We need a small inflatable, air-driven arm for the lab: two joints that swing in one upright plane, with a gripper on the end. Students will work right next to it, so it has to be light and give way when somebody bumps it. Keep everything that moves under 300 g. It should take a plastic mug by its handle, which is 9 mm wide, and carry 100 g, including with the arm straight out level. I'd like at least 350 mm from the shoulder to the grip, at least 90° of swing each way from straight at both joints, and 45° a second.

It has to work with what's on the bench. It clamps in our 75 mm drill vice, which has jaws 23 mm deep. The air rig has seven regulated outlets, each going from 10 kPa of suction up to 50 kPa, with a relief valve at 60 kPa, and an eight-way plug for 4 x 2.5 mm tube. A camera beside the bench measures where the arm is, so there's no need for sensors on it, but the camera wants coloured targets at least 20 mm across. It's all indoors at room temperature.

We'll build about five a year. Aim for €900 an arm in parts and shop time, with any tooling paid off in the first year. Things will burst, so whatever drives a joint must be replaceable in 15 minutes with hand tools and no glue. How you make it and who supplies it is up to you.

## Design

**What the arm has to hold**

The worst load is the arm straight out level. The mug's centre lies about 55 mm ahead of its handle, so the payload asks 0.98 N × (0.395 + 0.055) m = 0.44 N·m of the shoulder. The arm itself, taken at 290 g with its tubes and its centre about 0.205 m out, adds 0.58 N·m, which makes 1.02 N·m. The elbow needs about 0.43 N·m. The grip must also resist 0.98 N × 55 mm = 54 N·mm of twist.

**Design decisions**

1. **Inflated links, pinned joints.** A joint that is only a bend in a film tube has no fixed axis for the camera. At 30 mm across and 50 kPa it also collapses at π·r³·p = 0.53 N·m. So each joint is a hinge on a pin, and air only turns it. The links are 190 mm between axes and 158 mm from the elbow to the wrist plate. The pads sit 48 mm further on, tipped 15° down, which gives 395 mm of reach.

2. **Opposed fans of film bags.** An air cylinder on a 20 mm lever would need 50 N, or a 36 mm bore at 50 kPa, and two of them at each joint would be bulky and hard. Film bags give the area for a few grams and yield when pushed. One fan lifts and the other lowers. The difference in pressure turns the joint, and the sum stiffens it.

3. **Four bags to a fan.** The collars' noses slope at 27°, so a fan must open to 180 + 103 − 54 = 229° at the end of its swing. No single bag can do that. Four share it, from 6° to 57° each.

4. **Torque from the nose.** Each sloping face is about 27 × 40 mm, centred 26 mm from the axis. Fully covered at 40 kPa, it gives 0.04 × 27 × 40 × 26 = 1.1 N·m. With the film's tension included, I estimate 2 N·m at the shoulder with the arm level, and 0.9 N·m at the elbow when straight. Torque falls as a fan opens, and this is the main limit of the layout.

5. **Bags formed to the carrying posture.** There both joints are bent 42°, so one fan of each pair stands at 42° a bag and the other at 21°. I form two shapes to suit. The squeezed bag is wider, 68 mm against 58 mm at the ears, so that it can swell as far. Flat film would need no tool, but creases at its seams as it fills.

6. **One plastic family for air parts.** Bags and bladders are LDPE; buttons, stems, strips and plugs are HDPE. All of them heat-seal together without glue.

7. **Roots tied to the pin.** Film alone would tear at a tie. An HDPE strip is sealed on each bag's root, and two 3.6 mm cable ties run through a fan's four strips and round the pin. I estimate up to 90 N a tie at the relief pressure, against its 180 N rating. The ties nearest mid-span load the 3.96 mm stainless pin most: 90 × (24 − 8.5) / 6.1 mm³ = 229 MPa, just under the roughly 240 MPa at which 303 typically yields. That is thin, and too little for the six-bag fans asked for below: at 21° a bag they span 126° instead of 84° and pull sin 63° / sin 42° = 1.33 times as hard, which makes 305 MPa. So the rod is bought cold-drawn, with a yield of at least 400 MPa. In normal work, at 40 kPa, it is a third less.

8. **A wide fork.** Polycarbonate cheeks carry the pin. The inner pair stands 46 mm apart and holds flanged plastic bushes; the outer pair runs outside it. Shoulders on the inner cheeks stop the swing at 103°.

9. **A sleeve round the film link.** A bare 30 mm film tube at 30 kPa wrinkles at π·r³·p/2 = 0.16 N·m. To hold 1.02 N·m it would have to be 56 mm across, and a leak would drop the arm. A 0.3 mm PET sleeve carries the bending instead: 1020 / (π × 14.85² × 0.3) = 4.9 MPa. The bladder inside backs the thin wall.

10. **Bag-driven fingers.** Pressing with 9 N at 44 mm takes 0.4 N·m. A bag between the wrist plate and each finger's 29 × 52 mm paddle gives an estimated 0.6 N·m even at the end of its travel. Sealed air cushions grip the handle, and a spring opens the fingers.

11. **Eight tubes on seven outlets.** Four fans and two fingers take six outlets. The links share the seventh at 30 kPa, each behind its own check valve. The two valves come with the arm and are fitted at the rig. A fan at 2.2 N·m and 45°/s takes (2.2 / 40,000) × 0.785 = 43 cm³/s, or 21 m/s through a 1.6 mm port, which costs under 1 kPa. Tubes cross each hinge close to its axis, so their length hardly changes.

12. **Base.** A solid PVC rod is pressed into an acetal block, 40 mm between the vice jaws. Clamped at 34°, it centres the shoulder's swing on a useful arc.

**Making five a year within the price**

- Vacuum-formed: all 40 bag and pad walls. The 32 fan walls come off two tools, and those from one tool differ only in their drilled holes. Injection moulds can't be paid off on five arms.
- Printed: collars and palm in PA12; wrist plate and fingers in clear resin. Button seats are reamed.
- Laser-cut: markers and sleeve blanks. The sleeves are then rolled hot and welded.
- Turned: plugs, buttons, stems, spouts, pins and base rod.
- Milled: base block, root strips and cheeks, since polycarbonate chars under a laser.
- Coiled: the return spring.
- Cut from blown film tube: the bladders.
- Bought: bushes, clips, nylon and tapping screws, inserts, banjo elbows, silicone unions, ties, tube and two check valves. The vice and the eight-way plug are on the bench already.

Both joints use the same collars, cheeks and pin.

**Building the arm**

1. Press the bushes into the inner cheeks and glue the cheeks on the collars.
2. Assemble the base and clamp it in the vice, at the bench's front edge.
3. Seal strips, buttons and stems on the fan walls, then the rings round the air passages, then the rims. Leak-test, and close the root ties on a gauge.
4. Melt the inserts into the port plugs. Seal the plugs into the upper bladder, slide on the sleeve, glue and screw its ends into their collars, and screw in the banjo elbow.
5. Snap two fans on the upper arm, set it over the inner cheeks and push the pin through cheeks, bushes and ties. Fit the clip and button the last bags to the inner collar.
6. Build the gripper before the forearm, because the palm's screws go in through the wrist socket. Then build the forearm like the upper arm, with the gripper at its far end, and pin it to the elbow.
7. Fit the tubes and ties, and the check valves at the rig. Fill the links first, then both fans of a joint together.

**Changing a burst fan**

Vent the joint, pull off the air tube, take off one clip and draw the pin past the tubes. Then pull the fan's two buttons. A finger's bag comes off its tube and its own two buttons, with no pin to draw.

**Check against the brief**

- Moving mass under 300 g: 273 g by the drawn volumes, plus about 15 g of air tube, which makes 288 g. That is close; to be weighed. With the changes asked for below it is 305 g, a miss.
- 100 g with the arm level: the shoulder needs 1.02 N·m and gives about 2 N·m, the elbow needs 0.43 N·m and gives about 0.9 N·m, both by estimate; to be tested.
- 100 g in every pose: missed. With the forearm level, the elbow runs out of lift beyond about 40° of upward bend. Both lifting fans need six bags instead of four: at 90° each then opens 216 / 6 = 36°, inside the 41.5° at which four give out. Whether the added roots fit round the pins must be worked out, and so must the mass. With the elbow's lowering fan, which needs six bags too, there are six more bags of 2.3 g. They bring 14 g and the pad covers about 3 g, which makes 305 g, so more than 5 g has to come off elsewhere; from which pieces is still to be worked out.
- Reach of 350 mm: met, 395 mm.
- Swing of 90°: the hinges allow 103° each way. At 90° down, though, the elbow lies 190 × sin 56° = 158 mm below the shoulder, which stands only 135 mm above the bench, so the vice stands at the bench's front edge. Under load the target is missed, since the last degrees come only where gravity helps; the six-bag fans must supply them. The elbow's lowering fan needs six bags too: with the upper arm 56° below level it must hold 0.43 × sin 56° = 0.36 N·m, and four bags give about 0.16 N·m there.
- 45°/s: the air path allows it; to be tested.
- Giving way when bumped: only in the plane of its swing, where the shoulder's 2 N·m comes to 2 / 0.395 = 5 N at the pads. Sideways the hinges are stiff, so the base needs a joint that yields there, which has yet to be designed.
- Mug by its 9 mm handle: missed. I estimate 58 N·mm of hold against 54 N·mm, which is too thin. Each pad needs a slip-on rubber cover that grips the handle twice as well as bare film, for 2 × 58 = 116 N·mm. The pads end only 0.5 mm short of the mug's back, though, and a cover with a rim round them strikes it when the fingers swing. How a cover can hold on without that rim, or how much shorter the pads must be, has to be worked out, and the grip then tested.
- Vice: the block fits between the jaws, but at 34° only its lower corner is gripped, about 18 mm deep; the hold must be tested.
- Air rig and tube: met, with the two check valves that come with the arm. The film's burst pressure must be proved above the 60 kPa relief setting.
- Camera targets: the discs are 25 mm across, but three clear tubes cross the shoulder's and cover up to 12 mm of it; if the camera loses the disc behind them, they must be led round it. The tan palm, partly behind a clear finger, gives the elbow's angle. Both to be tested.
- Fan change in 15 minutes without glue: no glue is needed; the time is to be tested. The links are glued, so a burst bladder means a new link.
- €900: not costed. Shared forming tools, common hinge parts, flat plates and the absence of moulds serve it. Parts, shop time and a fifth of the forming tools' cost must be priced for each arm before release.
- Five a year: met by these processes, which have 5 × 52 = 260 bag and pad walls a year to form, six-bag fans included.

The model below still has four-bag fans, bare pads and a base that is stiff sideways; I have yet to draw all three changes. The pad covers hold up its release, since a mug could slip onto a student. So do the base's yielding joint, since students work right next to the arm, and the fans, without which the arm can't carry its 100 g everywhere.

design.py (build123d, millimetres) builds the pieces and their assembly, and ends with product, the parts list, where each made piece names the folder of its shop programs. Its other words: bodies: what moves as one, the first standing still; joins: how the copies of a body hold; joints: a tree, each at 0 in the pose drawn; stops: copies that meet at the end of a range; springs: their two ends; cables: drawn only; order: each copy with the way it comes from, and how far; show: about six seconds of the product at work; stands: false if it is held, hung or bolted down; mounted: what a wall, door or bench holds; slings: cloth or cord fast to two bodies; yearly: how many are made in a year; spec: the ratings, loads, sizes and flows of such a product; drives: what moves each axis; tools: tool points with their payload. Part 1 of 2:

FILE: design.py
"""Two-joint inflatable arm with film bag fans and a film gripper, held in a drill vice."""

import functools
import math
from collections import namedtuple

from build123d import *


# ---------------------------------------------------------------- skeleton
SHOULDER_Z = 135  # shoulder axis above the bench
UPPER_L = 190  # shoulder axis to elbow axis
FORE_L = 158  # elbow axis to the face of the wrist plate
UPPER_RISE = 76  # angles above the horizontal
BEND = 42  # of either joint, from straight
BASE_RISE = FORE_RISE = UPPER_RISE - BEND
WRIST_DROOP = 15  # the gripper points this far below the forearm
SWING = 103  # of either joint, each way from straight

# ---------------------------------------------------------------- links
LINK_D = 30
SOCKET_D = LINK_D + 0.4  # a link is glued into its collar or cuff, in a bond line of 0.2
SLEEVE_T = 0.3
SLEEVE_ID = LINK_D - 2 * SLEEVE_T
SLEEVE_GAP = 0.1  # butt seam underneath, welded on a mandrel so that its bead lies outside
BLADDER_T = 0.1
BLADDER_D = SLEEVE_ID - 0.8  # its seals pass into the sleeve with room, and it swells onto the sleeve at 30 kPa
LINK_START = 33  # from a joint axis to the end of a link
WRIST_FLOOR = 7  # from the end of the forearm to the face of the wrist plate
UPPER_SLEEVE_L = UPPER_L - 2 * LINK_START
FORE_SLEEVE_L = FORE_L - LINK_START - WRIST_FLOOR
PLUG_D = SLEEVE_ID - 0.2
END_PLUG_L, PORT_PLUG_L = 13, 26
PLUG_LIP = 6  # the bladder is heat-sealed on this lip
LIP_D = BLADDER_D - 2 * BLADDER_T
PLUG_WALL = 1.5
PLUG_BORE = 10  # the port plug's air way
PLUG_FLOOR = END_PLUG_L - 1  # where the air room begins
LINK_PORT_AT = 20  # the M5 air port, from the far end of a link, clear of its socket
LINK_PORT_FLAT_W, LINK_PORT_Y, LINK_PORT_CLEAR = 9, 13.8, 10  # the gasket's seat on the plug, and the hole in the sleeve
INSERT_D, INSERT_L = 6, 8  # brass heat-set insert M5, which takes the air fitting's short thread
CROSS_AT = 7  # the M5 cross hole, from the end of a link
CROSS_D, M5_PITCH = 5, 0.8
CROSS_CLEAR = 5.5
SCREW_L = 16  # nylon M5 screws clock the links in their sockets and hold the plugs
BLIND_TAP, BLIND_DRILL = 12.5, 15  # depths of the blind M5 holes
TAP_DRILL = 4.2

# ---------------------------------------------------------------- hinges
COLLAR_W = 40
COLLAR_H = 36
COLLAR_R = 6
COLLAR_END = 46  # mouth, from the joint axis
COLLAR_WALL = 1.6
COLLAR_SIDE_T, NOSE_T = 2.2, 2.4
NOSE_START = 11  # the noses stand clear of the cheeks' bosses, the root strips and their ties
NOSE_SOLID = 13.5
WEDGE = 27  # half angle of the collar's nose, on which the end bags press
BOLSTER_H = 24  # the raised seat of a cheek
LEAD_IN = 0.5
CHEEK_T = 2
CHEEK_ARM_W = 26
CHEEK_BOSS_R = 7
STOP_FLANK = 180 - SWING - WEDGE  # the inner cheek's shoulders stop the outer collar's bolster
STOP_R, STOP_BACK = 21, 17  # a shoulder bears out to this radius, 17 mm2 on each cheek, and runs back into the arm here
SHIELD_X = (-12, 18)  # the broad part of the outer cheek, which keeps the bag roots in line
SHIELD_H = 44
PEG_D = 3
PEG_CLEAR = 3.2
PEG_X = (21, 29)
PIVOT_D = 4  # the outer cheeks are reamed to this
PIVOT_PLAY = 0.04
BUSH_D, BUSH_L, BUSH_FLANGE_D, BUSH_FLANGE_T = 5.5, 4, 9.5, 0.75  # flanged plain bush 4 x 5.5 x 4
END_PLAY, CLIP_PLAY = 0.25, 0.3  # on each side, for the scatter of printed collars
INNER_Y = COLLAR_W / 2 + 3
OUTER_Y = INNER_Y + CHEEK_T + BUSH_FLANGE_T + END_PLAY
FORK_Y = OUTER_Y + CHEEK_T
MARKER_Y = FORK_Y + 5  # an air tube passes between cheek and marker
PIN_NOSE_D, PIN_NOSE_L, PIN_TIP = 2.4, 1.5, 3.5  # the pin finds its way through bushes and ties
CLIP_GROOVE_D, CLIP_GROOVE_W, CLIP_D, CLIP_T = 3.2, 0.65, 7, 0.6  # DIN 6799 3.2
MARKER_D = 25
MARKER_T = 1
MARKER_SPIGOT_D, MARKER_HOLE_D = 2, 2.2

# ---------------------------------------------------------------- film bags
FILM = 0.25
SEAM = 2
SQUASH = 3  # a pillow's net stands this much above its flat
BAGS = 4  # in a fan
BAG_ROOT, BAG_TAB, BAG_TIP = 3.6, 10.5, 70  # from the joint axis: the root seam's two edges, and the ears
BAG_ROOT_HALF_W = 19
PASSAGE_D = 5
PASSAGE_R = 31
BUTTON_R = 27
ALONG = (0, 0.01, 0.08, 0.22, 0.38, 0.52, 0.64, 0.76, 0.87, 0.96, 1)
PILLOW = ((0, 1), (0.35, 1), (0.65, 0.9), (0.88, 0.7), (0.98, 0.4), (1, 0))  # share of the height across a fan's bag
LENS = ((0, 1), (0.25, 1), (0.5, 0.9), (0.7, 0.6), (0.88, 0.25), (1, 0))  # the same across a wrist bag
# Degrees a bag, half width at the ears, how far the outer seam draws in, height of the net, how far out it is fullest, place of the inlet.
# The squeezed bag is as much wider as it is lower, so that it has the full one's film and swells as far.
Fill = namedtuple("Fill", "pitch ear sag height belly port")
FULL = Fill((180 + BEND - 2 * WEDGE) / BAGS, 29, 5, 24, 0.8, (57, 20))
HALF = Fill((180 - BEND - 2 * WEDGE) / BAGS, 34, 3, 30, 0.8, (56, 24))
TIE_W, TIE_T = 2.5, 1  # cable tie 2.5
TIE_HEAD = (5, 4.7, 3.6)
ROOT_TIE_W, ROOT_TIE_T = 3.6, 1.2  # cable tie 3.6
ROOT_TIE_HEAD = (6.4, 6.2, 4.6)
STRIP_X, STRIP_W, STRIP_T = (BAG_ROOT, 10), 2 * BAG_ROOT_HALF_W, 0.8  # sealed all over on each bag's root seam, it takes the ties' pull off the film
STRIP_SLOT_X, STRIP_SLOT = 6.6, (1.8, 5)
ROOT_HOLE_D = 4.2  # in the film, under each slot
ROOT_TIE_Y = {FULL: 15, HALF: 8.5}  # on both sides of the mid-plane; a full fan pulls harder, and is tied next to its side seams
STRIP_SLOTS = [(STRIP_SLOT_X, way * y) for y in ROOT_TIE_Y.values() for way in (-1, 1)]
ROOT_TIE_R = 5.8  # inside of the strap, where it bears in the slots
ROOT_TIE_PAST = 14  # degrees past a fan's outer seams, where the strap turns back round the pin
BUTTON_HEAD_D, BUTTON_HEAD_T, BUTTON_D, BUTTON_L = 10, 0.8, 4, 5.7
BUTTON_PLAY, BUTTON_SLIT = 0.15, 1
SEAT_D, SEAT_T = 8, 4  # of every boss that takes a button, but the wrist plate's are 4 wider
BARB_D, BARB_TIP_D, BARB_RAMP, BARB_LAND = 4.7, 3.4, 0.25, 0.2  # it springs out behind that boss; its ramps are 27 degrees in and 60 out

# ---------------------------------------------------------------- air ports and tubes
TUBE_D = 4  # polyurethane tube 4 x 2.5
NIPPLE_L, NIPPLE_CONE, NIPPLE_TIP_D, NIPPLE_BARB_D, NIPPLE_NECK_D = 7, 3, 2.4, 3.5, 2.9  # hose barb for that tube
PORT_BORE, PORT_HOLE_D = 1.6, 2.5  # through a stem, and through the film under it
PORT_FLANGE_D, PORT_FLANGE_T = 7, 0.8
PORT_SHOULDER_D, PORT_SHOULDER_L = 4.2, 4  # the union grips here
PORT_L = PORT_SHOULDER_L + NIPPLE_L
UNION_D, UNION_L = 5.6, 20  # a 3 x 5 tube, stretched over the air tube and its barb, and drawn so all along
UNION_AT = 1
BOW_R, BOW_ANGLE = 18, 70  # two unions follow the bends of the near finger's tube
SPLICE_AT, BOW_AT = (110, -18.5, -1), (145, -27, 13)  # that tube's white and yellow unions, on the upper arm
CROSSING_Y, CROSSING_Z = (FORK_Y + MARKER_Y) / 2, 9  # the finger tubes pass the elbow's pin here
OVER_PIN_Y = MARKER_Y + MARKER_T + 3  # the others cross a hinge on its axis, where their length doesn't change
FITTING_D, FITTING_H, FITTING_AF, FITTING_HEX_H = 8, 9.5, 7, 3  # miniature banjo elbow M5
FITTING_THREAD_L, FITTING_PORT_Z, FITTING_REACH = 4, 5, 12.5
UPPER_TIE_X = (66, 101)
BUNDLE_TIE_X, BUNDLE_TAIL = 85, 30
FORE_TIE_X = 88
STUB_TIE_X = 56
STUB_STANDOFF = (7, 10)  # of the tubes from the base rod, on the near and the far side
COUPLER_D, COUPLER_L, COUPLER_PITCH = 28, 36, 9
COUPLER_AT = (-260, -45)

# ---------------------------------------------------------------- gripper
WRIST_PLATE_T = 2
WRIST_PLATE_ROWS = ((-20, 24), (-14, 53), (30, 53), (37, 24), (48, 24))  # height, half width
WRIST_RIB_Z, WRIST_RIB_T, WRIST_RIB_H = (-10, 15), 2.5, 9  # on the back of the plate
CUFF_WALL = 1.9
CUFF_DEPTH = 12
PALM_L = 26
PALM_H = 36
PALM_NOSE_W = 26
PALM_CORE_W = 20
PALM_SCREW_Y = 5.5
PALM_SCREW_D, PALM_SCREW_L, PALM_PILOT = 2.9, 13, 2.3
PALM_SCREW_SEAT = 3
KNUCKLE_X, KNUCKLE_Y, KNUCKLE_R = 4, 15.5, 3.5  # finger axis
KNUCKLE_PIN_D, KNUCKLE_CHAMFER = 3, 0.3
KNURL_D, KNURL_L = 3.08, 4  # over the crests
KNUCKLE_PLAY = 0.1
FINGER_H, FINGER_T = 26, 2.8
FINGER_WEB_Z, FINGER_WEB_T = 11, 2  # two webs brace paddle against blade
FINGER_GAP = 0.3
MUG_W, MUG_DEPTH, MUG_H, MUG_R, MUG_WALL = 68, 66, 80, 25, 1.8
MUG_RIM = 26  # above the middle of the handle
HANDLE_REACH, HANDLE_H, HANDLE_T, HANDLE_W = 21, 46, 4, 9
MUG_ROLL, MUG_SHIFT = 22, -1  # it hangs askew between the soft pads
FINGER_AJAR = 8.5  # and holds each finger this far open from where the pads lie flat on the handle
FINGER_OPEN, FINGER_SHUT = 16, FINGER_AJAR + 4.5  # to the heel's stop; until the pads meet
HEEL = (1, 4.5)
PADDLE_START, PADDLE_L, PADDLE_H = 11, 40, 52
WRIST_BAG_SWEEP = 12  # half the angle between wrist plate and paddle
WRIST_BAG_X = (4.5, 7, 54)  # root, start of the pillow, outer seam
WRIST_BAG_H = 78
WRIST_BAG_RISE = 9
WRIST_BAG_FREE = 28
WRIST_BUTTON_R = 20
SPOUT_D, SPOUT_IN, SPOUT_OUT, SPOUT_X, SPOUT_CHANNEL = 6, 3.5, 3, 17, 13  # its body lies this far inside and outside the seam
PAD_X = 48  # middle of the finger pads, from the wrist plate
PAD_BUTTON_Z = 6  # two buttons, so that a pad can't turn
PAD_ROWS = ((17, 28, 0), (16, 26.3, 2.4), (14, 23.3, 4.7), (11, 19, 6.5))  # half length, half height, rise
PAD_T = PAD_ROWS[-1][2]
BLADE_Y = HANDLE_W / 2 + 2 * PAD_T - KNUCKLE_Y  # inner face of the blade, from the finger axis
SPRING_X, SPRING_D, SPRING_WIRE, SPRING_COILS, SPRING_FREE = 20, 5, 0.5, 34, 62
SPRING_SEAT = 1.5
SPRING_L = 2 * (KNUCKLE_Y + SPRING_SEAT)

# ---------------------------------------------------------------- base
BLOCK_AT = 84  # front face, from the shoulder axis
BLOCK_L = 44
BLOCK_W = 40  # between the vice jaws
BLOCK_BELOW, BLOCK_ABOVE = 30, 18
BLOCK_BORE_L = 25
BLOCK_SCREW_AT = 12
BLOCK_EDGE = 1
STUB_PRESS = 0.08  # the rod is turned this much over the block's bore
STUB_L = BLOCK_AT + BLOCK_BORE_L - LINK_START
STUB_HOLES_X = (CROSS_AT, BLOCK_AT + BLOCK_SCREW_AT - LINK_START)
VICE_X = -85
VICE_W = 75
VICE_Y = (-125, 55)
VICE_FOOT_W, VICE_FOOT_T, VICE_FOOT_END = 124, 12, 90
VICE_BED_Z = 34
VICE_JAW_Z = 57
VICE_PLATE_T = 9
VICE_JAW_T = 14
VICE_SCREW_D, VICE_SCREW_L, VICE_SCREW_Z, VICE_PITCH = 12, 116, 43, 3
VICE_POST_T = 22


def cos(angle):
    return math.cos(math.radians(angle))


def sin(angle):
    return math.sin(math.radians(angle))


def tan(angle):
    return math.tan(math.radians(angle))


def side_plane(y, x=0, z=0):
    """A sketch plane square to the joint axes, facing away from the mid-plane."""
    return Plane((x, y, z), x_dir=(1, 0, 0), z_dir=(0, math.copysign(1, y), 0))


# ================================================================ film pieces
@functools.cache
def pillow(start, end, widths, sag, height, belly, across, slope, offset, wall):
    """One side of a filled bag inside its seams, as one patch under a net of points; with wall, the air in it.
    It rounds off toward the flat (slope, offset) that is cut from it afterwards."""
    inset, floor, net = wall, FILM - wall, []
    for v, share in [(-v, share) for v, share in across[:0:-1]] + list(across):
        root = Vector(start + inset, v * (widths[0] - inset), floor)
        rim = Vector(end - inset - sag * (1 - v * v), v * (widths[1] - inset), floor)
        row = []
        for u in ALONG[1:-1]:
            point = root + (rim - root) * u
            free, flat = height * share * math.sqrt(sin(180 * u ** belly)), point.X * tan(slope) + offset + SQUASH
            row.append(point + Vector(0, 0, min(free, flat)))
        net.append([root, *row, rim])
    top = Face.make_bezier_surface(net)
    return Solid(Shell([top, Face(top.outer_wire())]))


def facet(angle, offset=0):
    """The plane on which a bag is pressed flat by its neighbour."""
    return Plane((0, 0, 0), x_dir=(cos(angle), 0, sin(angle)), z_dir=(-sin(angle), 0, cos(angle))).offset(offset)


def fan_pillow(fill, wall=0):
    tab_w = BAG_ROOT_HALF_W + (fill.ear - BAG_ROOT_HALF_W) * (BAG_TAB - BAG_ROOT) / (BAG_TIP - BAG_ROOT)
    return pillow(BAG_TAB, BAG_TIP - SEAM, (tab_w - SEAM, fill.ear - SEAM), fill.sag, fill.height, fill.belly, PILLOW, fill.pitch / 2, 0, wall)


@functools.cache
def port_seat(fill, hand):
    """On the outside of an inlet wall, at one ear: beyond the collar's mouth, even when the bag lies flat on the nose."""
    point, normal = fan_pillow(fill).find_intersection_points(Axis((fill.port[0], hand * fill.port[1], 50), (0, 0, -1)))[0]
    normal = normal if normal.Z > 0 else -normal
    return Plane(point, x_dir=Vector(0, 1, 0).cross(normal), z_dir=normal)


def fan_outline(fill):
    with BuildSketch() as outline:
        with BuildLine():
            Polyline((BAG_TIP, -fill.ear), (BAG_ROOT, -BAG_ROOT_HALF_W), (BAG_ROOT, BAG_ROOT_HALF_W), (BAG_TIP, fill.ear))
            ThreePointArc((BAG_TIP, fill.ear), (BAG_TIP - fill.sag, 0), (BAG_TIP, -fill.ear))
        make_face()
    return outline.sketch


@functools.cache
def fan_dome(fill, wall):
    """A fan bag's pillow with its flat."""
    with BuildPart() as dome:
        add(fan_pillow(fill, wall))
        split(bisect_by=facet(fill.pitch / 2, -wall), keep=Keep.BOTTOM)
    return dome.part


def fan_wall(fill, passage=False, hand=0):
    """All walls of a fan come off one tool, and differ by one hole. hand is the side of the inlet."""
    outline, outside, inside = fan_outline(fill), fan_dome(fill, 0), fan_dome(fill, FILM)
    with BuildPart() as wall:
        extrude(outline, amount=FILM, dir=(0, 0, 1))
        add(outside)
        add(inside, mode=Mode.SUBTRACT)
        with Locations(*STRIP_SLOTS):
            Hole(ROOT_HOLE_D / 2, 1)
        if passage:
            with Locations(facet(fill.pitch / 2) * Pos(PASSAGE_R, 0)):
                Hole(PASSAGE_D / 2, 1)
        if hand:
            with Locations(port_seat(fill, hand).offset(0.5)):
                Hole(PORT_HOLE_D / 2, 2)
    return wall.part


def make_full_bag_wall():
    return fan_wall(FULL, passage=True)


def make_full_bag_end():
    return fan_wall(FULL)


def make_full_bag_inlet():
    return fan_wall(FULL, hand=1)


def make_full_drop_inlet():
    return fan_wall(FULL, hand=-1)


def make_half_bag_wall():
    return fan_wall(HALF, passage=True)


def make_half_bag_end():
    return fan_wall(HALF)


def make_half_bag_inlet():
    return fan_wall(HALF, hand=1)


def strip_outline():
    with BuildSketch() as outline:
        with Locations((sum(STRIP_X) / 2, 0)):
            RectangleRounded(STRIP_X[1] - STRIP_X[0], STRIP_W, 1)
    return outline.sketch


def make_root_strip():
    """The flat straps of the root ties bear on the straight sides of its slots"""
    outline = strip_outline()
    with BuildPart() as strip:
        with BuildSketch():
            add(outline)
            with Locations(*STRIP_SLOTS):
                SlotOverall(*STRIP_SLOT[::-1], rotation=90, mode=Mode.SUBTRACT)
        extrude(amount=STRIP_T)
    return strip.part


def wrist_outline():
    root, _, tip = WRIST_BAG_X
    with BuildSketch() as outline:
        with Locations(((root + tip) / 2, 0)):
            Rectangle(tip - root, WRIST_BAG_H)
    return outline.sketch


@functools.cache
def wrist_dome(hand, wall, overrun=0):
    """A wrist bag's pillow with its flat and the half-round channel for the spout."""
    _, start, tip = WRIST_BAG_X
    body = pillow(start, tip - SEAM, (WRIST_BAG_H / 2 - SEAM,) * 2, 0, WRIST_BAG_FREE, 1, LENS, WRIST_BAG_SWEEP, KNUCKLE_X, wall)
    with BuildPart() as dome:
        add(body)
        split(bisect_by=facet(WRIST_BAG_SWEEP, KNUCKLE_X - wall), keep=Keep.BOTTOM)
        with BuildSketch(Plane.XZ.offset(-hand * (WRIST_BAG_H / 2 + overrun))):
            with Locations((SPOUT_X, 0)):
                Circle(SPOUT_D / 2 + FILM - wall)
            if not wall:
                split(bisect_by=Plane.XZ.offset(-FILM / 2), keep=Keep.BOTTOM)
        extrude(amount=hand * (SPOUT_CHANNEL + overrun - wall), dir=(0, -1, 0))
    return dome.part


def wrist_wall(hand):
    outline, outside, inside = wrist_outline(), wrist_dome(hand, 0), wrist_dome(hand, FILM, 1)
    with BuildPart() as wall:
        extrude(outline, amount=FILM, dir=(0, 0, 1))
        add(outside)
        add(inside, mode=Mode.SUBTRACT)
    return wall.part


def make_left_wrist_bag_wall():
    return wrist_wall(1)


def make_right_wrist_bag_wall():
    return wrist_wall(-1)


def pad_outline():
    with BuildSketch() as outline:
        Ellipse(PAD_ROWS[0][0] + SEAM, PAD_ROWS[0][1] + SEAM)
    return outline.sketch


def pad_dome(wall):
    with BuildPart() as dome:
        for half_l, half_h, rise in PAD_ROWS:
            with BuildSketch(Plane.XY.offset(rise - wall)):
                Ellipse(half_l - wall / 3, half_h - wall / 3)
        loft()
    return dome.part


def make_pad_wall():
    """Two of these, sealed round the rim with air in them, are a finger's cushion."""
    outline, outside, inside = pad_outline(), pad_dome(0), pad_dome(FILM)
    with BuildPart() as wall:
        extrude(outline, amount=FILM, dir=(0, 0, 1))
        add(outside)
        add(inside, mode=Mode.SUBTRACT)
    return wall.part


def button_profile():
    """Radius and height, from the tip to the face that is sealed on the film."""
    head, stem, barb, crest = BUTTON_HEAD_D / 2, (BUTTON_D - BUTTON_PLAY) / 2, BARB_D / 2, -SEAT_T - BARB_RAMP
    return [(BARB_TIP_D / 2, -BUTTON_L), (barb, crest - BARB_LAND), (barb, crest), (stem, -SEAT_T), (stem, -BUTTON_HEAD_T),
            (head, -BUTTON_HEAD_T), (head, 0)]


def make_button():
    """Heat-sealed on a bag and snapped into what the bag pushes. Its four legs give way to a pull of about 15 N, to change the bag"""
    with BuildPart() as button:
        with BuildSketch(Plane.XZ):
            Polygon((0, 0), (0, -BUTTON_L), *button_profile(), align=None)
        revolve(axis=Axis.Z)
        with BuildSketch(Plane.XY.offset(-BUTTON_L)):
            Rectangle(BUTTON_HEAD_D, BUTTON_SLIT)
            Rectangle(BUTTON_SLIT, BUTTON_HEAD_D)
        extrude(amount=BUTTON_L - BUTTON_HEAD_T, mode=Mode.SUBTRACT)
    return button.part


def nipple(tip):
    """Radius and height of a hose barb, from its tip down to its shoulder."""
    return [(NIPPLE_TIP_D / 2, tip), (NIPPLE_BARB_D / 2, tip - NIPPLE_CONE), (NIPPLE_NECK_D / 2, tip - NIPPLE_CONE),
            (NIPPLE_NECK_D / 2, tip - NIPPLE_L)]


def make_port_stem():
    """Its flange is heat-sealed on the ear of a fan's last bag; the air tube is pushed over its barb."""
    with BuildPart() as stem:
        with BuildSketch(Plane.XZ):
            Polygon((0, 0), (0, PORT_L), *nipple(PORT_L), (PORT_SHOULDER_D / 2, PORT_SHOULDER_L), (PORT_SHOULDER_D / 2, PORT_FLANGE_T),
                    (PORT_FLANGE_D / 2, PORT_FLANGE_T), (PORT_FLANGE_D / 2, 0), align=None)
        revolve(axis=Axis.Z)
        Hole(PORT_BORE / 2)
    return stem.part


def make_spout():
    """Sealed into the bottom seam of a wrist bag; the air tube is pushed over its barb."""
    length = NIPPLE_L + SPOUT_OUT + SPOUT_IN
    with BuildPart() as spout:
        with BuildSketch(Plane.XZ):
            Polygon((0, -length), (0, 0), *nipple(0), (SPOUT_D / 2, -NIPPLE_L), (SPOUT_D / 2, -length), align=None)
        revolve(axis=Axis.Z)
        Hole(PORT_BORE / 2)
    return spout.part


# ================================================================ links
def sleeve_holes(length):
    """Place and diameter of the two cross holes and the way to the air port."""
    return [(CROSS_AT, CROSS_CLEAR), (length - CROSS_AT, CROSS_CLEAR), (length - LINK_PORT_AT, LINK_PORT_CLEAR)]


def sleeve(length):
    """Rolled sheet along x, with its seam underneath and its holes on the far side. Both ends are glued into their sockets."""
    with BuildPart() as tube:
        with BuildSketch(Plane.YZ):
            Circle(LINK_D / 2)
            Circle(SLEEVE_ID / 2, mode=Mode.SUBTRACT)
            with Locations((0, -LINK_D / 2)):
                Rectangle(SLEEVE_GAP, 2, mode=Mode.SUBTRACT)
        extrude(amount=length)
        for x, d in sleeve_holes(length):
            with Locations(side_plane(LINK_D / 2, x)):
                Hole(d / 2, 2)
    return tube.part


def make_upper_sleeve():
    return sleeve(UPPER_SLEEVE_L)


def make_fore_sleeve():
    return sleeve(FORE_SLEEVE_L)


def bladder_length(sleeve_length):
    return sleeve_length - END_PLUG_L - PORT_PLUG_L


def bladder(length):
    """Blown film tube that fills the sleeve at 30 kPa"""
    with BuildPart() as film:
        with BuildSketch(Plane.YZ):
            Circle(BLADDER_D / 2)
            Circle(LIP_D / 2, mode=Mode.SUBTRACT)
        extrude(amount=bladder_length(length))
    return film.part


def make_upper_bladder():
    return bladder(UPPER_SLEEVE_L)


def make_fore_bladder():
    return bladder(FORE_SLEEVE_L)


def link_plug(length, ported=False):
    """Closes a bladder and backs the sleeve in its socket. The cross hole is blind, so that the screw stays out of the air room"""
    r, lip_r, step, end = PLUG_D / 2, LIP_D / 2, length if ported else PLUG_FLOOR, length + PLUG_LIP
    with BuildPart() as plug:
        with BuildSketch():
            Polygon((0, 0), (0, r - LEAD_IN), (LEAD_IN, r), (length, r), (length, lip_r), (end - LEAD_IN, lip_r), (end, lip_r - LEAD_IN),
                    (end, lip_r - PLUG_WALL), (step, lip_r - PLUG_WALL), (step, 0), align=None)
        revolve(axis=Axis.X)
        with Locations(side_plane(r, CROSS_AT)):
            CounterBoreHole(TAP_DRILL / 2, CROSS_D / 2, BLIND_TAP, BLIND_DRILL)
        if ported:
            with Locations(Plane.YZ.offset(step)):
                Hole(PLUG_BORE / 2, step - PLUG_FLOOR)
            with BuildSketch(side_plane(LINK_PORT_Y, LINK_PORT_AT)):
                Rectangle(LINK_PORT_FLAT_W, PLUG_D)
            extrude(amount=r, mode=Mode.SUBTRACT)
            with BuildSketch(side_plane(LINK_PORT_Y, LINK_PORT_AT)):
                Circle(INSERT_D / 2)
            extrude(amount=-LINK_PORT_Y, mode=Mode.SUBTRACT)
    return plug.part


def make_port_plug():
    """The link's air fitting seats on its flat, and carries none of the link's load."""
    return link_plug(PORT_PLUG_L, ported=True)


def make_end_plug():
    return link_plug(END_PLUG_L)


def rod_profile():
    """Length and radius, from the end that is glued in the collar to the end that is pressed in the block."""
    r, seat, start = LINK_D / 2, (LINK_D + STUB_PRESS) / 2, STUB_L - BLOCK_BORE_L
    return [(0, r - LEAD_IN), (LEAD_IN, r), (start - 1, r), (start, seat), (STUB_L - LEAD_IN, seat), (STUB_L, seat - LEAD_IN)]


def make_base_rod():
    """Solid, as it doesn't move and takes the whole arm's moment."""
    with BuildPart() as rod:
        with BuildSketch():
            Polygon((0, 0), *rod_profile(), (STUB_L, 0), align=None)
        revolve(axis=Axis.X)
        with Locations(*[side_plane((LINK_D + STUB_PRESS) / 2, x) for x in STUB_HOLES_X]):
            CounterBoreHole(TAP_DRILL / 2, CROSS_D / 2, BLIND_TAP, BLIND_DRILL)
    return rod.part


def make_base_block():
    """The bore runs down from the front face at z = 0; the y faces are for the vice."""
    with BuildPart() as block:
        with BuildSketch():
            with Locations(((BLOCK_BELOW - BLOCK_ABOVE) / 2, 0)):
                Rectangle(BLOCK_BELOW + BLOCK_ABOVE, BLOCK_W)
        extrude(amount=-BLOCK_L)
        chamfer(block.faces().sort_by(Axis.Z)[-1].edges(), BLOCK_EDGE)
        CounterSinkHole(LINK_D / 2, LINK_D / 2 + LEAD_IN, BLOCK_BORE_L, 90)
        with Locations(side_plane(BLOCK_W / 2, 0, -BLOCK_SCREW_AT)):
            Hole(CROSS_CLEAR / 2, BLOCK_W / 2)
    return block.part


# ================================================================ hinges
COLLAR_BUTTONS = [Rot(flip, 0, 0) * Location(facet(WEDGE)) * Pos(BUTTON_R, 0) for flip in (0, 180)]


def wedge_sketch(start, end, wall=0):
    """The side view of a collar's nose, or of the room inside it."""
    drop = wall / cos(WEDGE)
    with BuildSketch() as side:
        Polygon((start, drop - start * tan(WEDGE)), (end, drop - end * tan(WEDGE)), (end, end * tan(WEDGE) - drop),
                (start, start * tan(WEDGE) - drop), align=None)
    return side.sketch


def collar(cheek_y):
    """Origin on the joint axis, the link along +x. The cheeks are glued on at cheek_y, over two pegs, with a rod through both pivot holes."""
    nose, room = wedge_sketch(NOSE_START, COLLAR_END), wedge_sketch(NOSE_SOLID, LINK_START - COLLAR_WALL, NOSE_T)
    with BuildPart() as body:
        with BuildSketch(Plane.YZ):
            RectangleRounded(COLLAR_W, COLLAR_H, COLLAR_R)
        extrude(amount=COLLAR_END)
        extrude(Plane.XZ * nose, amount=COLLAR_W, both=True, mode=Mode.INTERSECT)
        with BuildSketch(Plane.XZ):  # the bolsters
            add(nose)
            Rectangle(2 * LINK_START, BOLSTER_H, mode=Mode.INTERSECT)
        extrude(amount=cheek_y, both=True)
        with BuildSketch(Plane.XZ):
            add(room)
            Rectangle(2 * LINK_START, BOLSTER_H - 2 * COLLAR_WALL, mode=Mode.INTERSECT)
        extrude(amount=cheek_y - COLLAR_SIDE_T, both=True, mode=Mode.SUBTRACT)
        with BuildSketch(Plane.YZ.offset(COLLAR_END)):  # four pockets between the round socket and the square rim
            RectangleRounded(COLLAR_W - 2 * COLLAR_WALL, COLLAR_H - 2 * COLLAR_WALL, COLLAR_R - COLLAR_WALL)
            Circle(SOCKET_D / 2 + COLLAR_WALL, mode=Mode.SUBTRACT)
            Rectangle(COLLAR_W, 2 * CROSS_D, mode=Mode.SUBTRACT)
            Rectangle(3 * CROSS_D, COLLAR_H, mode=Mode.SUBTRACT)
        extrude(amount=LINK_START + 3 - COLLAR_END, mode=Mode.SUBTRACT)
        with Locations(Plane.YZ.offset(COLLAR_END)):
            CounterSinkHole(SOCKET_D / 2, SOCKET_D / 2 + LEAD_IN, COLLAR_END - LINK_START, 90)
            Hole(BOLSTER_H / 2 - COLLAR_SIDE_T, COLLAR_END - LINK_START + COLLAR_SIDE_T)
        with Locations(side_plane(COLLAR_W / 2, LINK_START + CROSS_AT)):
            Hole(CROSS_CLEAR / 2, COLLAR_W / 2)
        for seat in COLLAR_BUTTONS:  # for the end bags of both fans
            with Locations(seat):
                Cylinder(SEAT_D / 2, SEAT_T, align=(Align.CENTER, Align.CENTER, Align.MAX))
                CounterBoreHole(BUTTON_D / 2, BUTTON_HEAD_D / 2 + 0.2, BUTTON_HEAD_T, BUTTON_L)
        with Locations(*[side_plane(y, x) for y in (-cheek_y, cheek_y) for x in PEG_X]):
            Cylinder(PEG_D / 2, CHEEK_T - 0.2, align=(Align.CENTER, Align.CENTER, Align.MIN))
    return body.part


def make_inner_collar():
    return collar(INNER_Y)


def make_outer_collar():
    return collar(OUTER_Y)


def inner_cheek_outline():
    side = [(STOP_R * cos(STOP_FLANK), STOP_R * sin(STOP_FLANK)), (STOP_BACK, CHEEK_ARM_W / 2), (LINK_START, CHEEK_ARM_W / 2)]
    with BuildSketch() as outline:
        Circle(CHEEK_BOSS_R)
        Polygon((0, 0), *[(x, -y) for x, y in side], *side[::-1], align=None)
        fillet(outline.vertices().group_by(Axis.X)[-1], 2)
    return outline.sketch


def outer_cheek_outline():
    with BuildSketch() as outline:
        with Locations((sum(SHIELD_X) / 2, 0)):
            RectangleRounded(SHIELD_X[1] - SHIELD_X[0], SHIELD_H, 3)
        with Locations((LINK_START / 2, 0)):
            RectangleRounded(LINK_START, CHEEK_ARM_W, 2)
        fillet([v for v in outline.vertices() if abs(v.X - SHIELD_X[1]) + abs(abs(v.Y) - CHEEK_ARM_W / 2) < 0.01], 2)
    return outline.sketch


def cheek(outline, bore, lead_in=0):
    """z = 0 is the face toward the collar."""
    with BuildPart() as plate:
        extrude(outline, amount=CHEEK_T, dir=(0, 0, 1))
        if lead_in:
            chamfer(plate.faces().sort_by(Axis.Z)[0].edges(), lead_in)
        Hole(bore / 2)
        with Locations(*[(x, 0) for x in PEG_X]):
            Hole(PEG_CLEAR / 2)
    return plate.part


def make_inner_cheek():
    return cheek(inner_cheek_outline(), BUSH_D)


def make_outer_cheek():
    """Its chamfer leads the flange of the inner cheek's bush into the fork."""
    return cheek(outer_cheek_outline(), PIVOT_D, LEAD_IN)


CLIP_Y = FORK_Y + CLIP_PLAY
PIN_ENDS = (-FORK_Y - PIN_TIP, MARKER_Y + MARKER_T)


def make_pivot_pin():
    """One pin through the whole hinge and the ties of both fans, along z from the far side to the marker's spigot.
    It is turned from cold-drawn rod that yields at 400 MPa or more"""
    r, (tip, top) = (PIVOT_D - PIVOT_PLAY) / 2, PIN_ENDS
    with BuildPart() as pin:
        with BuildSketch(Plane.XZ):
            Polygon((0, tip), (PIN_NOSE_D / 2, tip), (r, tip + PIN_NOSE_L), (r, MARKER_Y), (MARKER_SPIGOT_D / 2, MARKER_Y),
                    (MARKER_SPIGOT_D / 2, top), (0, top), align=None)
            with Locations(*[(CLIP_GROOVE_D / 2, way * (CLIP_Y + CLIP_GROOVE_W / 2)) for way in (-1, 1)]):
                Rectangle(r, CLIP_GROOVE_W, align=(Align.MIN, Align.CENTER), mode=Mode.SUBTRACT)
        revolve(axis=Axis.Z)
    return pin.part


def make_marker():
    with BuildPart() as disc:
        Cylinder(MARKER_D / 2, MARKER_T, align=(Align.CENTER, Align.CENTER, Align.MIN))
        Hole(MARKER_HOLE_D / 2)
    return disc.part


# ================================================================ gripper (x forward from the wrist plate, z along the finger axes)
FOREARM_END = Rot(0, -WRIST_DROOP, 0) * Pos(-WRIST_FLOOR, 0, 0)  # in the gripper's frame


def knuckle(hand):
    """A finger's frame: x forward, y outward. hand is -1 for the near finger, which lies upside down."""
    return Pos(KNUCKLE_X, hand * KNUCKLE_Y, 0) * Rot(0 if hand > 0 else 180, 0, 0)


BAG_SEAM = Location(Plane((0, 0, 0), x_dir=(sin(WRIST_BAG_SWEEP), cos(WRIST_BAG_SWEEP), 0), z_dir=(cos(WRIST_BAG_SWEEP), -sin(WRIST_BAG_SWEEP), 0)))
ON_FACET = Location(facet(WRIST_BAG_SWEEP, KNUCKLE_X)) * Pos(WRIST_BUTTON_R, 0)
PADDLE_BUTTON = BAG_SEAM * ON_FACET * Rot(180, 0, 0)  # these in a finger's frame, z out of the seat
PLATE_BUTTON = BAG_SEAM * Rot(180, 0, 0) * ON_FACET * Rot(180, 0, 0)
BLADE_FACE = Rot(0, 0, FINGER_AJAR) * Pos(PAD_X - KNUCKLE_X, BLADE_Y, 0) * Rot(90, 0, 0)
BLADE_BUTTONS = [BLADE_FACE * Pos(0, z, 0) for z in (-PAD_BUTTON_Z, PAD_BUTTON_Z)]


def make_wrist_plate():
    """The cuff on the forearm, and the plate against which the two wrist bags push."""
    end = Plane(FOREARM_END * Location(Plane.YZ))
    rib = [(-WRIST_PLATE_T, WRIST_PLATE_ROWS[1][1] - 2), (-WRIST_PLATE_T - WRIST_RIB_H, KNUCKLE_Y)]
    with BuildPart() as wrist:
        with BuildSketch(end.offset(-CUFF_DEPTH)):
            Circle(LINK_D / 2 + CUFF_WALL)
        extrude(amount=2 * CUFF_DEPTH + WRIST_FLOOR)
        with Locations(FOREARM_END * Location(side_plane(LINK_D / 2, -CROSS_AT))):  # boss for the cross screw
            Cylinder(CROSS_D, COLLAR_W - LINK_D)
        split(bisect_by=Plane.YZ, keep=Keep.BOTTOM)
        with BuildSketch(Plane.YZ):
            outline = Polygon(*[(y, z) for z, y in WRIST_PLATE_ROWS], *[(-y, z) for z, y in WRIST_PLATE_ROWS[::-1]], align=None)
            fillet(outline.vertices(), 2)
        extrude(amount=-WRIST_PLATE_T)
        with BuildSketch(*[Plane.XY.offset(z) for z in WRIST_RIB_Z]):
            Polygon(*rib, *[(x, -y) for x, y in rib[::-1]], align=None)
        extrude(amount=WRIST_RIB_T / 2, both=True)
        with Locations(end.offset(-CUFF_DEPTH).reverse()):
            CounterSinkHole(SOCKET_D / 2, SOCKET_D / 2 + LEAD_IN, CUFF_DEPTH, 90)
        with Locations(FOREARM_END * Location(side_plane(COLLAR_W / 2, -CROSS_AT))):
            Hole(CROSS_CLEAR / 2, COLLAR_W / 2)
        with Locations(*[Plane((-2 * WRIST_FLOOR, y, 0), z_dir=(-1, 0, 0)) for y in (-PALM_SCREW_Y, PALM_SCREW_Y)]):
            CounterBoreHole(1.6, 3.2, 2 * WRIST_FLOOR - PALM_SCREW_SEAT, 3 * WRIST_FLOOR)
        with Locations(*[knuckle(hand) * PLATE_BUTTON for hand in (-1, 1)]):
            Cylinder(SEAT_D / 2 + 2, SEAT_T, align=(Align.CENTER, Align.CENTER, Align.MAX))
            CounterBoreHole(BUTTON_D / 2, BUTTON_HEAD_D / 2 + 0.2, BUTTON_HEAD_T, BUTTON_L)
    return wrist.part


def make_palm():
    """Two lugs carry the finger pins; the core between them guides the return spring."""
    half = KNUCKLE_Y + KNUCKLE_R
    with BuildPart() as palm:
        with BuildSketch():
            Polygon((0, -half), (2 * KNUCKLE_X, -half), (PALM_L, -PALM_NOSE_W / 2), (PALM_L, PALM_NOSE_W / 2), (2 * KNUCKLE_X, half),
                    (0, half), align=None)
        extrude(amount=PALM_H / 2, both=True)
        fillet(palm.edges().filter_by(Axis.Z), 2)
        with Locations((0, PALM_CORE_W / 2 + half, 0), (0, -PALM_CORE_W / 2 - half, 0)):
            Box(3 * PALM_L, 2 * half, FINGER_H + 2 * FINGER_GAP, mode=Mode.SUBTRACT)
        with BuildSketch(Plane.YZ):  # lightening, above and below the screws
            with Locations((0, PALM_H / 4 + 1.5), (0, -PALM_H / 4 - 1.5)):
                RectangleRounded(PALM_CORE_W - 3, PALM_H / 2 - 6, 2)
        extrude(amount=PALM_L - COLLAR_WALL, mode=Mode.SUBTRACT)
        with Locations((KNUCKLE_X, -KNUCKLE_Y), (KNUCKLE_X, KNUCKLE_Y)):
            Hole(KNUCKLE_PIN_D / 2)
        with Locations(Plane.XZ * Pos(SPRING_X, 0)):
            Hole(SPRING_D / 2 + 0.6)
        with Locations(*[Plane((0, y, 0), z_dir=(-1, 0, 0)) for y in (-PALM_SCREW_Y, PALM_SCREW_Y)]):
            Hole(PALM_PILOT / 2, PALM_SCREW_L)
    return palm.part


def make_finger():
    """A bell crank: the bag pushes the paddle forward, and the blade swings its pad inward. Open, its heel stands on the wrist plate."""
    lean = 2 * WRIST_BAG_SWEEP

    def leaning(angle, out, ahead):
        return out * sin(angle) + ahead * cos(angle), out * cos(angle) - ahead * sin(angle)

    def paddle(out, ahead):
        return leaning(lean, out, KNUCKLE_X + ahead)

    def blade(ahead, out):
        return leaning(-FINGER_AJAR, BLADE_Y + out, ahead)

    tip, seat = PAD_X - KNUCKLE_X, SPRING_X - KNUCKLE_X
    with BuildPart() as finger:
        with BuildSketch():
            Circle(KNUCKLE_R)
            Polygon((0, -2.5), (seat - 7, -2.5), (seat - 4, 0), (seat + 4, 0), blade(seat + 10, 0), blade(tip + 8, 0), blade(tip + 8, FINGER_T),
                    blade(seat + 9, FINGER_T), (seat + 3, SPRING_SEAT + FINGER_T), paddle(9, FINGER_T + 1.2), paddle(PADDLE_START + 3, FINGER_T),
                    paddle(PADDLE_START + 3, 0), paddle(3, 0), (0, 1), align=None)
            Polygon((0, 0), (0, KNUCKLE_R), *[leaning(FINGER_OPEN, out, -KNUCKLE_X) for out in HEEL[::-1]], align=None)
        extrude(amount=FINGER_H / 2, both=True)
        fillet(finger.edges().filter_by(BLADE_FACE.z_axis).group_by(Axis.X)[-1], 7)
        with BuildSketch(Plane(PADDLE_BUTTON)):
            with Locations(((PADDLE_START + PADDLE_L) / 2 - WRIST_BUTTON_R, 0)):
                RectangleRounded(PADDLE_L - PADDLE_START, PADDLE_H, 5)
        extrude(amount=-FINGER_T)
        with BuildSketch(*[Plane.XY.offset(z) for z in (-FINGER_WEB_Z, FINGER_WEB_Z)]):
            Polygon(paddle(6, 1), (seat + 3, FINGER_T), blade(seat + 10, 1), blade(tip - 8, 1), paddle(PADDLE_L - 4, 1), align=None)
        extrude(amount=FINGER_WEB_T / 2, both=True)
        Hole((KNUCKLE_PIN_D + KNUCKLE_PLAY) / 2)
        with Locations(Pos(seat, 0, 0) * Rot(90, 0, 0)):
            Hole(SPRING_D / 2 + 0.3, SPRING_SEAT)
        with Locations(PADDLE_BUTTON, *BLADE_BUTTONS):
            Cylinder(SEAT_D / 2, SEAT_T, align=(Align.CENTER, Align.CENTER, Align.MAX))
            CounterBoreHole(BUTTON_D / 2, BUTTON_HEAD_D / 2 + 0.2, BUTTON_HEAD_T, BUTTON_L)
    return finger.part


def make_knuckle_pin():
    """The upper end is knurled, and bites in the palm's upper lug"""
    with BuildPart() as pin:
        Cylinder(KNUCKLE_PIN_D / 2, PALM_H, align=(Align.CENTER, Align.CENTER, Align.MIN))
        with Locations((0, 0, PALM_H)):
            Cylinder(KNURL_D / 2, KNURL_L, align=(Align.CENTER, Align.CENTER, Align.MAX))
        chamfer(pin.faces().sort_by(Axis.Z)[0].edges() + pin.faces().sort_by(Axis.Z)[-1].edges(), KNUCKLE_CHAMFER)
    return pin.part


def make_return_spring():
    with BuildPart() as spring:
        with BuildSketch():
            Circle(SPRING_D / 2)
            Circle(SPRING_D / 2 - SPRING_WIRE, mode=Mode.SUBTRACT)
        extrude(amount=SPRING_L)
    return spring.part


# ================================================================ bought parts
def pan_screw(d, length, head_d, head_t):
    with BuildPart() as screw:
        Cylinder(head_d / 2, head_t, align=(Align.CENTER, Align.CENTER, Align.MIN))
        fillet(screw.faces().sort_by(Axis.Z)[-1].edges(), head_t / 2)
        Cylinder(d / 2, length, align=(Align.CENTER, Align.CENTER, Align.MAX))
        with Locations((0, 0, head_t)):
            for turn in (0, 90):
                Box(0.8 * d, 0.2 * d, head_t, rotation=(0, 0, turn), mode=Mode.SUBTRACT)
    return screw.part


def make_cross_screw():
    return pan_screw(CROSS_D, SCREW_L, 9.5, 3.7)


def make_palm_screw():
    return pan_screw(PALM_SCREW_D, PALM_SCREW_L, 5.6, 2.4)


def make_pivot_bush():
    """Along z, with its flange above z = 0."""
    with BuildPart() as bush:
        Cylinder(BUSH_FLANGE_D / 2, BUSH_FLANGE_T, align=(Align.CENTER, Align.CENTER, Align.MIN))
        Cylinder(BUSH_D / 2, BUSH_L - BUSH_FLANGE_T, align=(Align.CENTER, Align.CENTER, Align.MAX))
        chamfer(bush.faces().sort_by(Axis.Z)[0].edges(), KNUCKLE_CHAMFER)
        Hole(PIVOT_D / 2)
    return bush.part


def make_pivot_clip():
    with BuildPart() as clip:
        with BuildSketch():
            Circle(CLIP_D / 2)
            Circle(CLIP_GROOVE_D / 2, mode=Mode.SUBTRACT)
            Polygon((0, -1.3), (CLIP_D / 2, -1.8), (CLIP_D / 2, 1.8), (0, 1.3), align=None, mode=Mode.SUBTRACT)
        extrude(amount=CLIP_T)
    return clip.part


def make_port_insert():
    """Melted in flush with the plug's flat, so that the fitting's gasket covers its rim."""
    with BuildPart() as insert:
        Cylinder(INSERT_D / 2, INSERT_L, align=(Align.CENTER, Align.CENTER, Align.MAX))
        Hole(CROSS_D / 2)
    return insert.part


def make_link_elbow():
    """Its hollow bolt clamps the banjo between two gaskets, so that the barb, along x, points any way when it is tight."""
    with BuildPart() as elbow:
        Cylinder(CROSS_D / 2, FITTING_THREAD_L, align=(Align.CENTER, Align.CENTER, Align.MAX))
        Cylinder(FITTING_D / 2, FITTING_H - FITTING_HEX_H, align=(Align.CENTER, Align.CENTER, Align.MIN))
        with BuildSketch(Plane.XY.offset(FITTING_H)):
            RegularPolygon(FITTING_AF / 2, 6, major_radius=False)
        extrude(amount=-FITTING_HEX_H)
        with BuildSketch(Plane.XY.offset(FITTING_PORT_Z)):
            Polygon((0, 0), (FITTING_REACH, 0), *[(x, r) for r, x in nipple(FITTING_REACH)], (0, NIPPLE_NECK_D / 2), align=None)
        revolve(axis=Axis((0, 0, FITTING_PORT_Z), (1, 0, 0)))
        with Locations(Plane.XY.offset(-FITTING_THREAD_L).reverse()):
            Hole(PORT_BORE / 2 + 0.3, FITTING_THREAD_L + FITTING_PORT_Z + 1)
        with Locations(Plane((FITTING_REACH, 0, FITTING_PORT_Z), z_dir=(1, 0, 0))):
            Hole(PORT_BORE / 2, FITTING_REACH)
    return elbow.part


def make_union():
    with BuildPart() as union:
        Cylinder(UNION_D / 2, UNION_L, align=(Align.CENTER, Align.CENTER, Align.MIN))
        Hole(TUBE_D / 2)
    return union.part


def make_bent_union():
    """It sets out along z and bends toward x."""
    with BuildPart() as union:
        with BuildSketch():
            Circle(UNION_D / 2)
            Circle(TUBE_D / 2, mode=Mode.SUBTRACT)
        revolve(axis=Axis((BOW_R, 0, 0), (0, 1, 0)), revolution_arc=BOW_ANGLE)
    return union.part


def root_tie(fill):
    """A loop through one fan's four root strips and round the pin, which is z. It is closed on a gauge mandrel and cut flush
    before the fan goes on the arm; its teeth are outside, and its head lies before a collar's nose"""
    pin = PIVOT_D / 2
    half, run = (BAGS - 1) * fill.pitch / 2 + ROOT_TIE_PAST, math.sqrt(ROOT_TIE_R ** 2 - pin ** 2)
    back = half + math.degrees(math.atan2(run, pin))
    with BuildSketch() as inside:
        with BuildLine():
            front = CenterArc((0, 0), ROOT_TIE_R, -half, 2 * half)
            wrap = CenterArc((0, 0), pin, back, 360 - 2 * back)
            Line(front @ 1, wrap @ 0)
            Line(wrap @ 1, front @ 0)
        make_face()
    with BuildPart() as tie:
        with BuildSketch():
            add(inside.sketch)
            offset(amount=ROOT_TIE_T)
            add(inside.sketch, mode=Mode.SUBTRACT)
        extrude(amount=ROOT_TIE_W / 2, both=True)
        with Locations(Rot(0, 0, back) * Pos(pin, -ROOT_TIE_T)):
            Box(ROOT_TIE_HEAD[2], ROOT_TIE_HEAD[0], ROOT_TIE_HEAD[1], align=(Align.MIN, Align.MAX, Align.CENTER))
    return tie.part


def make_root_tie():
    return root_tie(FULL)


def make_narrow_root_tie():
    return root_tie(HALF)


def lane(angle, lift=0):
    """Where a tube lies on a link, as (y, z): the angle runs from the near side over the top."""
    r = (LINK_D + TUBE_D) / 2 + 0.1 + lift
    return -r * cos(angle), r * sin(angle)


LANE_ANGLES = {"elbow lift": -14, "near finger": 0, "elbow drop": 14, "fore link": 152, "far finger": 166, "upper link": 180}
LANES = {name: lane(angle) for name, angle in LANE_ANGLES.items()}
BUNDLE_LANES = {name: lane(angle, TIE_T + 0.2) for name, angle in LANE_ANGLES.items() if angle > 90}
STUB_LANES = {name: (y + math.copysign(STUB_STANDOFF[y > 0], y), z) for name, (y, z) in LANES.items()}  # they bridge from block to collar
FORE_LANES = {"near finger": lane(14), "fore link": lane(180), "far finger": lane(194)}


def link_tie(lanes, tail, round_link=True):
    """A cable tie drawn round tubes that run along x, and round their link, with its head on the near side; or else on the far side."""
    with BuildSketch() as held:
        if round_link:
            Circle(LINK_D / 2)
        with Locations(*lanes.values()):
            Circle(TUBE_D / 2 + 0.1)
        make_hull()
    box = held.sketch.bounding_box()
    head = Pos(0, box.min.X - TIE_HEAD[2] / 2, TUBE_D / 2) if round_link else Pos(0, box.max.X + TIE_HEAD[2] / 2, 0) * Rot(180, 0, 0)
    with BuildPart() as tie:
        with BuildSketch(Plane.YZ):
            add(held.sketch)
            offset(amount=TIE_T)
            add(held.sketch, mode=Mode.SUBTRACT)
        extrude(amount=TIE_W / 2, both=True)
        with Locations(head):
            Box(TIE_HEAD[1], TIE_HEAD[2], TIE_HEAD[0])
            Box(TIE_W, TIE_T, tail, align=(Align.CENTER, Align.CENTER, Align.MIN))
    return tie.part


def make_upper_tie():
    return link_tie(LANES, 11)


def make_base_tie():
    return link_tie(STUB_LANES, 4)

def make_fore_tie():
    return link_tie(FORE_LANES, 6)


def make_bundle_tie():
    return link_tie(BUNDLE_LANES, BUNDLE_TAIL, round_link=False)


COUPLER_WAYS = {name: (-COUPLER_PITCH * cos(45 * k - 45), COUPLER_PITCH * sin(45 * k - 45)) for k, name in enumerate(
    ("shoulder lift", "elbow lift", "near finger", "elbow drop", "fore link", "far finger", "upper link", "shoulder drop"))}


def make_tube_coupler():
    """Eight push-in ways along x; the regulators' hose plugs into its back"""
    with BuildPart() as coupler:
        with BuildSketch(Plane.YZ):
            RegularPolygon(COUPLER_D / 2, 12, major_radius=False, rotation=15)
            with Locations(*COUPLER_WAYS.values()):
                Circle(TUBE_D / 2, mode=Mode.SUBTRACT)
        extrude(amount=-COUPLER_L)
    return coupler.part


JAW_FACE = BLOCK_W / 2 + VICE_PLATE_T  # the castings begin behind the jaw plates
POST_Y = VICE_Y[0] + VICE_POST_T


def make_vice_body():
    with BuildPart() as body:
        with BuildSketch():
            with Locations((0, (VICE_Y[0] + VICE_FOOT_END) / 2)):
                RectangleRounded(VICE_W, VICE_FOOT_END - VICE_Y[0], 4)
            with Locations((0, -5)):
                RectangleRounded(VICE_FOOT_W, 160, 6)
            with GridLocations(VICE_FOOT_W, 120, 2, 2):  # open slots for the bench bolts
                SlotOverall(36, 10, mode=Mode.SUBTRACT)
        extrude(amount=VICE_FOOT_T)
        with BuildSketch(Plane.YZ):
            Polygon((VICE_Y[0], 0), (VICE_Y[1], 0), (VICE_Y[1], VICE_BED_Z), (JAW_FACE + VICE_JAW_T, VICE_JAW_Z), (JAW_FACE, VICE_JAW_Z),
                    (JAW_FACE, VICE_BED_Z), (VICE_Y[0], VICE_BED_Z), align=None)
        extrude(amount=VICE_W / 2 - 3, both=True)
        with BuildSketch(Plane.XZ.offset(-POST_Y)):
            with Locations((0, VICE_SCREW_Z - 10)):
                SlotCenterToCenter(20, 28, rotation=90)
        extrude(amount=VICE_POST_T)
        with Locations((0, (POST_Y + BLOCK_W / 2) / 2, 0)):  # the guide slot
            Box(30, BLOCK_W / 2 - POST_Y, 2 * VICE_JAW_Z, mode=Mode.SUBTRACT)
        with Locations(side_plane(VICE_Y[0], 0, VICE_SCREW_Z)):
            Hole(VICE_SCREW_D / 2, VICE_POST_T)
    return body.part


def make_vice_jaw():
    with BuildPart() as jaw:
        with BuildSketch(Plane.YZ):
            Polygon((-JAW_FACE, VICE_BED_Z), (-JAW_FACE, VICE_JAW_Z), (-JAW_FACE - 5, VICE_JAW_Z), (-JAW_FACE - VICE_JAW_T, VICE_BED_Z + 6),
                    (-JAW_FACE - VICE_JAW_T, VICE_BED_Z), align=None)
        extrude(amount=VICE_W / 2 - 3, both=True)
        with BuildSketch(side_plane(-JAW_FACE, 0, VICE_SCREW_Z - 10)):
            SlotCenterToCenter(20, 24, rotation=90)
        extrude(amount=VICE_JAW_T + 2)
        with Locations(side_plane(-JAW_FACE - VICE_JAW_T - 2, 0, VICE_SCREW_Z)):
            Hole(VICE_SCREW_D / 2, 8)
    return jaw.part


def make_vice_plate():
    with BuildPart() as plate:
        Box(VICE_W, VICE_PLATE_T, VICE_JAW_Z - VICE_BED_Z, align=(Align.CENTER, Align.CENTER, Align.MIN))
        chamfer(plate.faces().sort_by(Axis.Z)[-1].edges(), LEAD_IN)
    return plate.part


def make_vice_screw():
    """Along z from its tip, with its tommy bar."""
    with BuildPart() as screw:
        Cylinder(VICE_SCREW_D / 2, VICE_SCREW_L, align=(Align.CENTER, Align.CENTER, Align.MIN))
        with BuildSketch(Plane.XZ):
            with Locations(*[(VICE_SCREW_D / 2, 10 + k * VICE_PITCH) for k in range(18)]):
                Rectangle(VICE_PITCH, VICE_PITCH / 2)
        revolve(axis=Axis.Z, mode=Mode.SUBTRACT)
        with Locations((0, 0, VICE_SCREW_L)):
            Cylinder(9, 20)
            Cylinder(3.5, 90, rotation=(0, 90, 0))
    return screw.part


def make_mug():
    """Origin in the middle of the handle's bar."""
    middle = HANDLE_REACH + MUG_W / 2
    with BuildPart() as mug:
        with BuildSketch(Plane.XZ):
            with Locations((HANDLE_REACH - HANDLE_T / 2, 0)):
                RectangleRounded(2 * HANDLE_REACH, HANDLE_H, 12)
                RectangleRounded(2 * (HANDLE_REACH - HANDLE_T), HANDLE_H - 2 * HANDLE_T, 12 - HANDLE_T, mode=Mode.SUBTRACT)
        extrude(amount=HANDLE_W / 2, both=True)
        fillet(mug.edges().filter_by(Plane.XZ), 1.5)
        with BuildSketch(Plane.XY.offset(MUG_RIM)):
            with Locations((middle, 0)):
                RectangleRounded(MUG_W, MUG_DEPTH, MUG_R)
        extrude(amount=-MUG_H)
        fillet(mug.faces().sort_by(Axis.Z)[0].edges(), 6)
        with BuildSketch(Plane.XY.offset(MUG_RIM)):
            with Locations((middle, 0)):
                RectangleRounded(MUG_W - 2 * MUG_WALL, MUG_DEPTH - 2 * MUG_WALL, MUG_R - MUG_WALL)
        extrude(amount=2 * MUG_WALL - MUG_H, mode=Mode.SUBTRACT)
        fillet(mug.faces().sort_by(Axis.Z)[-1].edges(), 0.7)
    return mug.part


# ================================================================ where things stand
def rising(origin, angle):
    """A frame on a joint axis whose x rises at that angle."""
    return Pos(origin) * Rot(0, -angle, 0)


SHOULDER = Vector(0, 0, SHOULDER_Z)
ELBOW = SHOULDER + Vector(cos(UPPER_RISE), 0, sin(UPPER_RISE)) * UPPER_L
BASE = rising(SHOULDER, BASE_RISE)  # the base rod lies along its -x
UPPER = rising(SHOULDER, UPPER_RISE)
FORE = rising(ELBOW, FORE_RISE)
GRIP = FORE * Pos(FORE_L, 0, 0) * Rot(0, WRIST_DROOP, 0)
BACK, OVER = Rot(0, 180, 0), Rot(180, 0, 0)  # turn a frame to look back along its link; turn it over
ELBOW_BACK = rising(ELBOW, UPPER_RISE) * BACK
INNER_COLLARS = [BASE * BACK, ELBOW_BACK]  # shoulder, elbow
OUTER_COLLARS = [UPPER, FORE]
PINS = [place * Rot(90, 0, 0) for place in OUTER_COLLARS]
END_PLUGS = [place * Pos(LINK_START, 0, 0) for place in OUTER_COLLARS]  # upper arm, forearm
PORT_PLUGS = [ELBOW_BACK * Pos(LINK_START, 0, 0), GRIP * FOREARM_END * BACK]
LINK_ELBOWS = [place * Location(side_plane(LINK_PORT_Y, LINK_PORT_AT)) for place in PORT_PLUGS]
BLOCK = BASE * Pos(-BLOCK_AT, 0, 0) * Rot(0, 90, 0)
VICE = Pos(VICE_X, 0, 0)
COUPLER = Pos(*COUPLER_AT, COUPLER_D / 2)
HANDS = {"near finger": -1, "far finger": 1}
KNUCKLES = {name: GRIP * knuckle(hand) for name, hand in HANDS.items()}
WRIST_BAGS = {name: Pos(GRIP.z_axis.direction * WRIST_BAG_RISE) * place * BAG_SEAM for name, place in KNUCKLES.items()}
PADS = {name: place * BLADE_FACE * Pos(0, 0, PAD_T) for name, place in KNUCKLES.items()}
SPOUTS = {name: place * Location(side_plane(-HANDS[name] * (WRIST_BAG_H / 2 + SPOUT_OUT + NIPPLE_L), SPOUT_X)) for name, place in WRIST_BAGS.items()}
GRASP = (GRIP * Pos(PAD_X, 0, 0)).position
SPLICE = UPPER * Pos(SPLICE_AT) * Rot(0, 0, -8) * Rot(0, 90, 0)
YELLOW_BOW = UPPER * Pos(BOW_AT)
CLEAR_BOW = Location(Plane(SPOUTS["near finger"].position, x_dir=-GRIP.x_axis.direction, z_dir=-GRIP.z_axis.direction))

# A fan is buttoned to both collars: its first bag to the link that it moves, and its last, which has the inlet on that hand, to the other.
Fan = namedtuple("Fan", "joint link axis rise side fill kind hand")
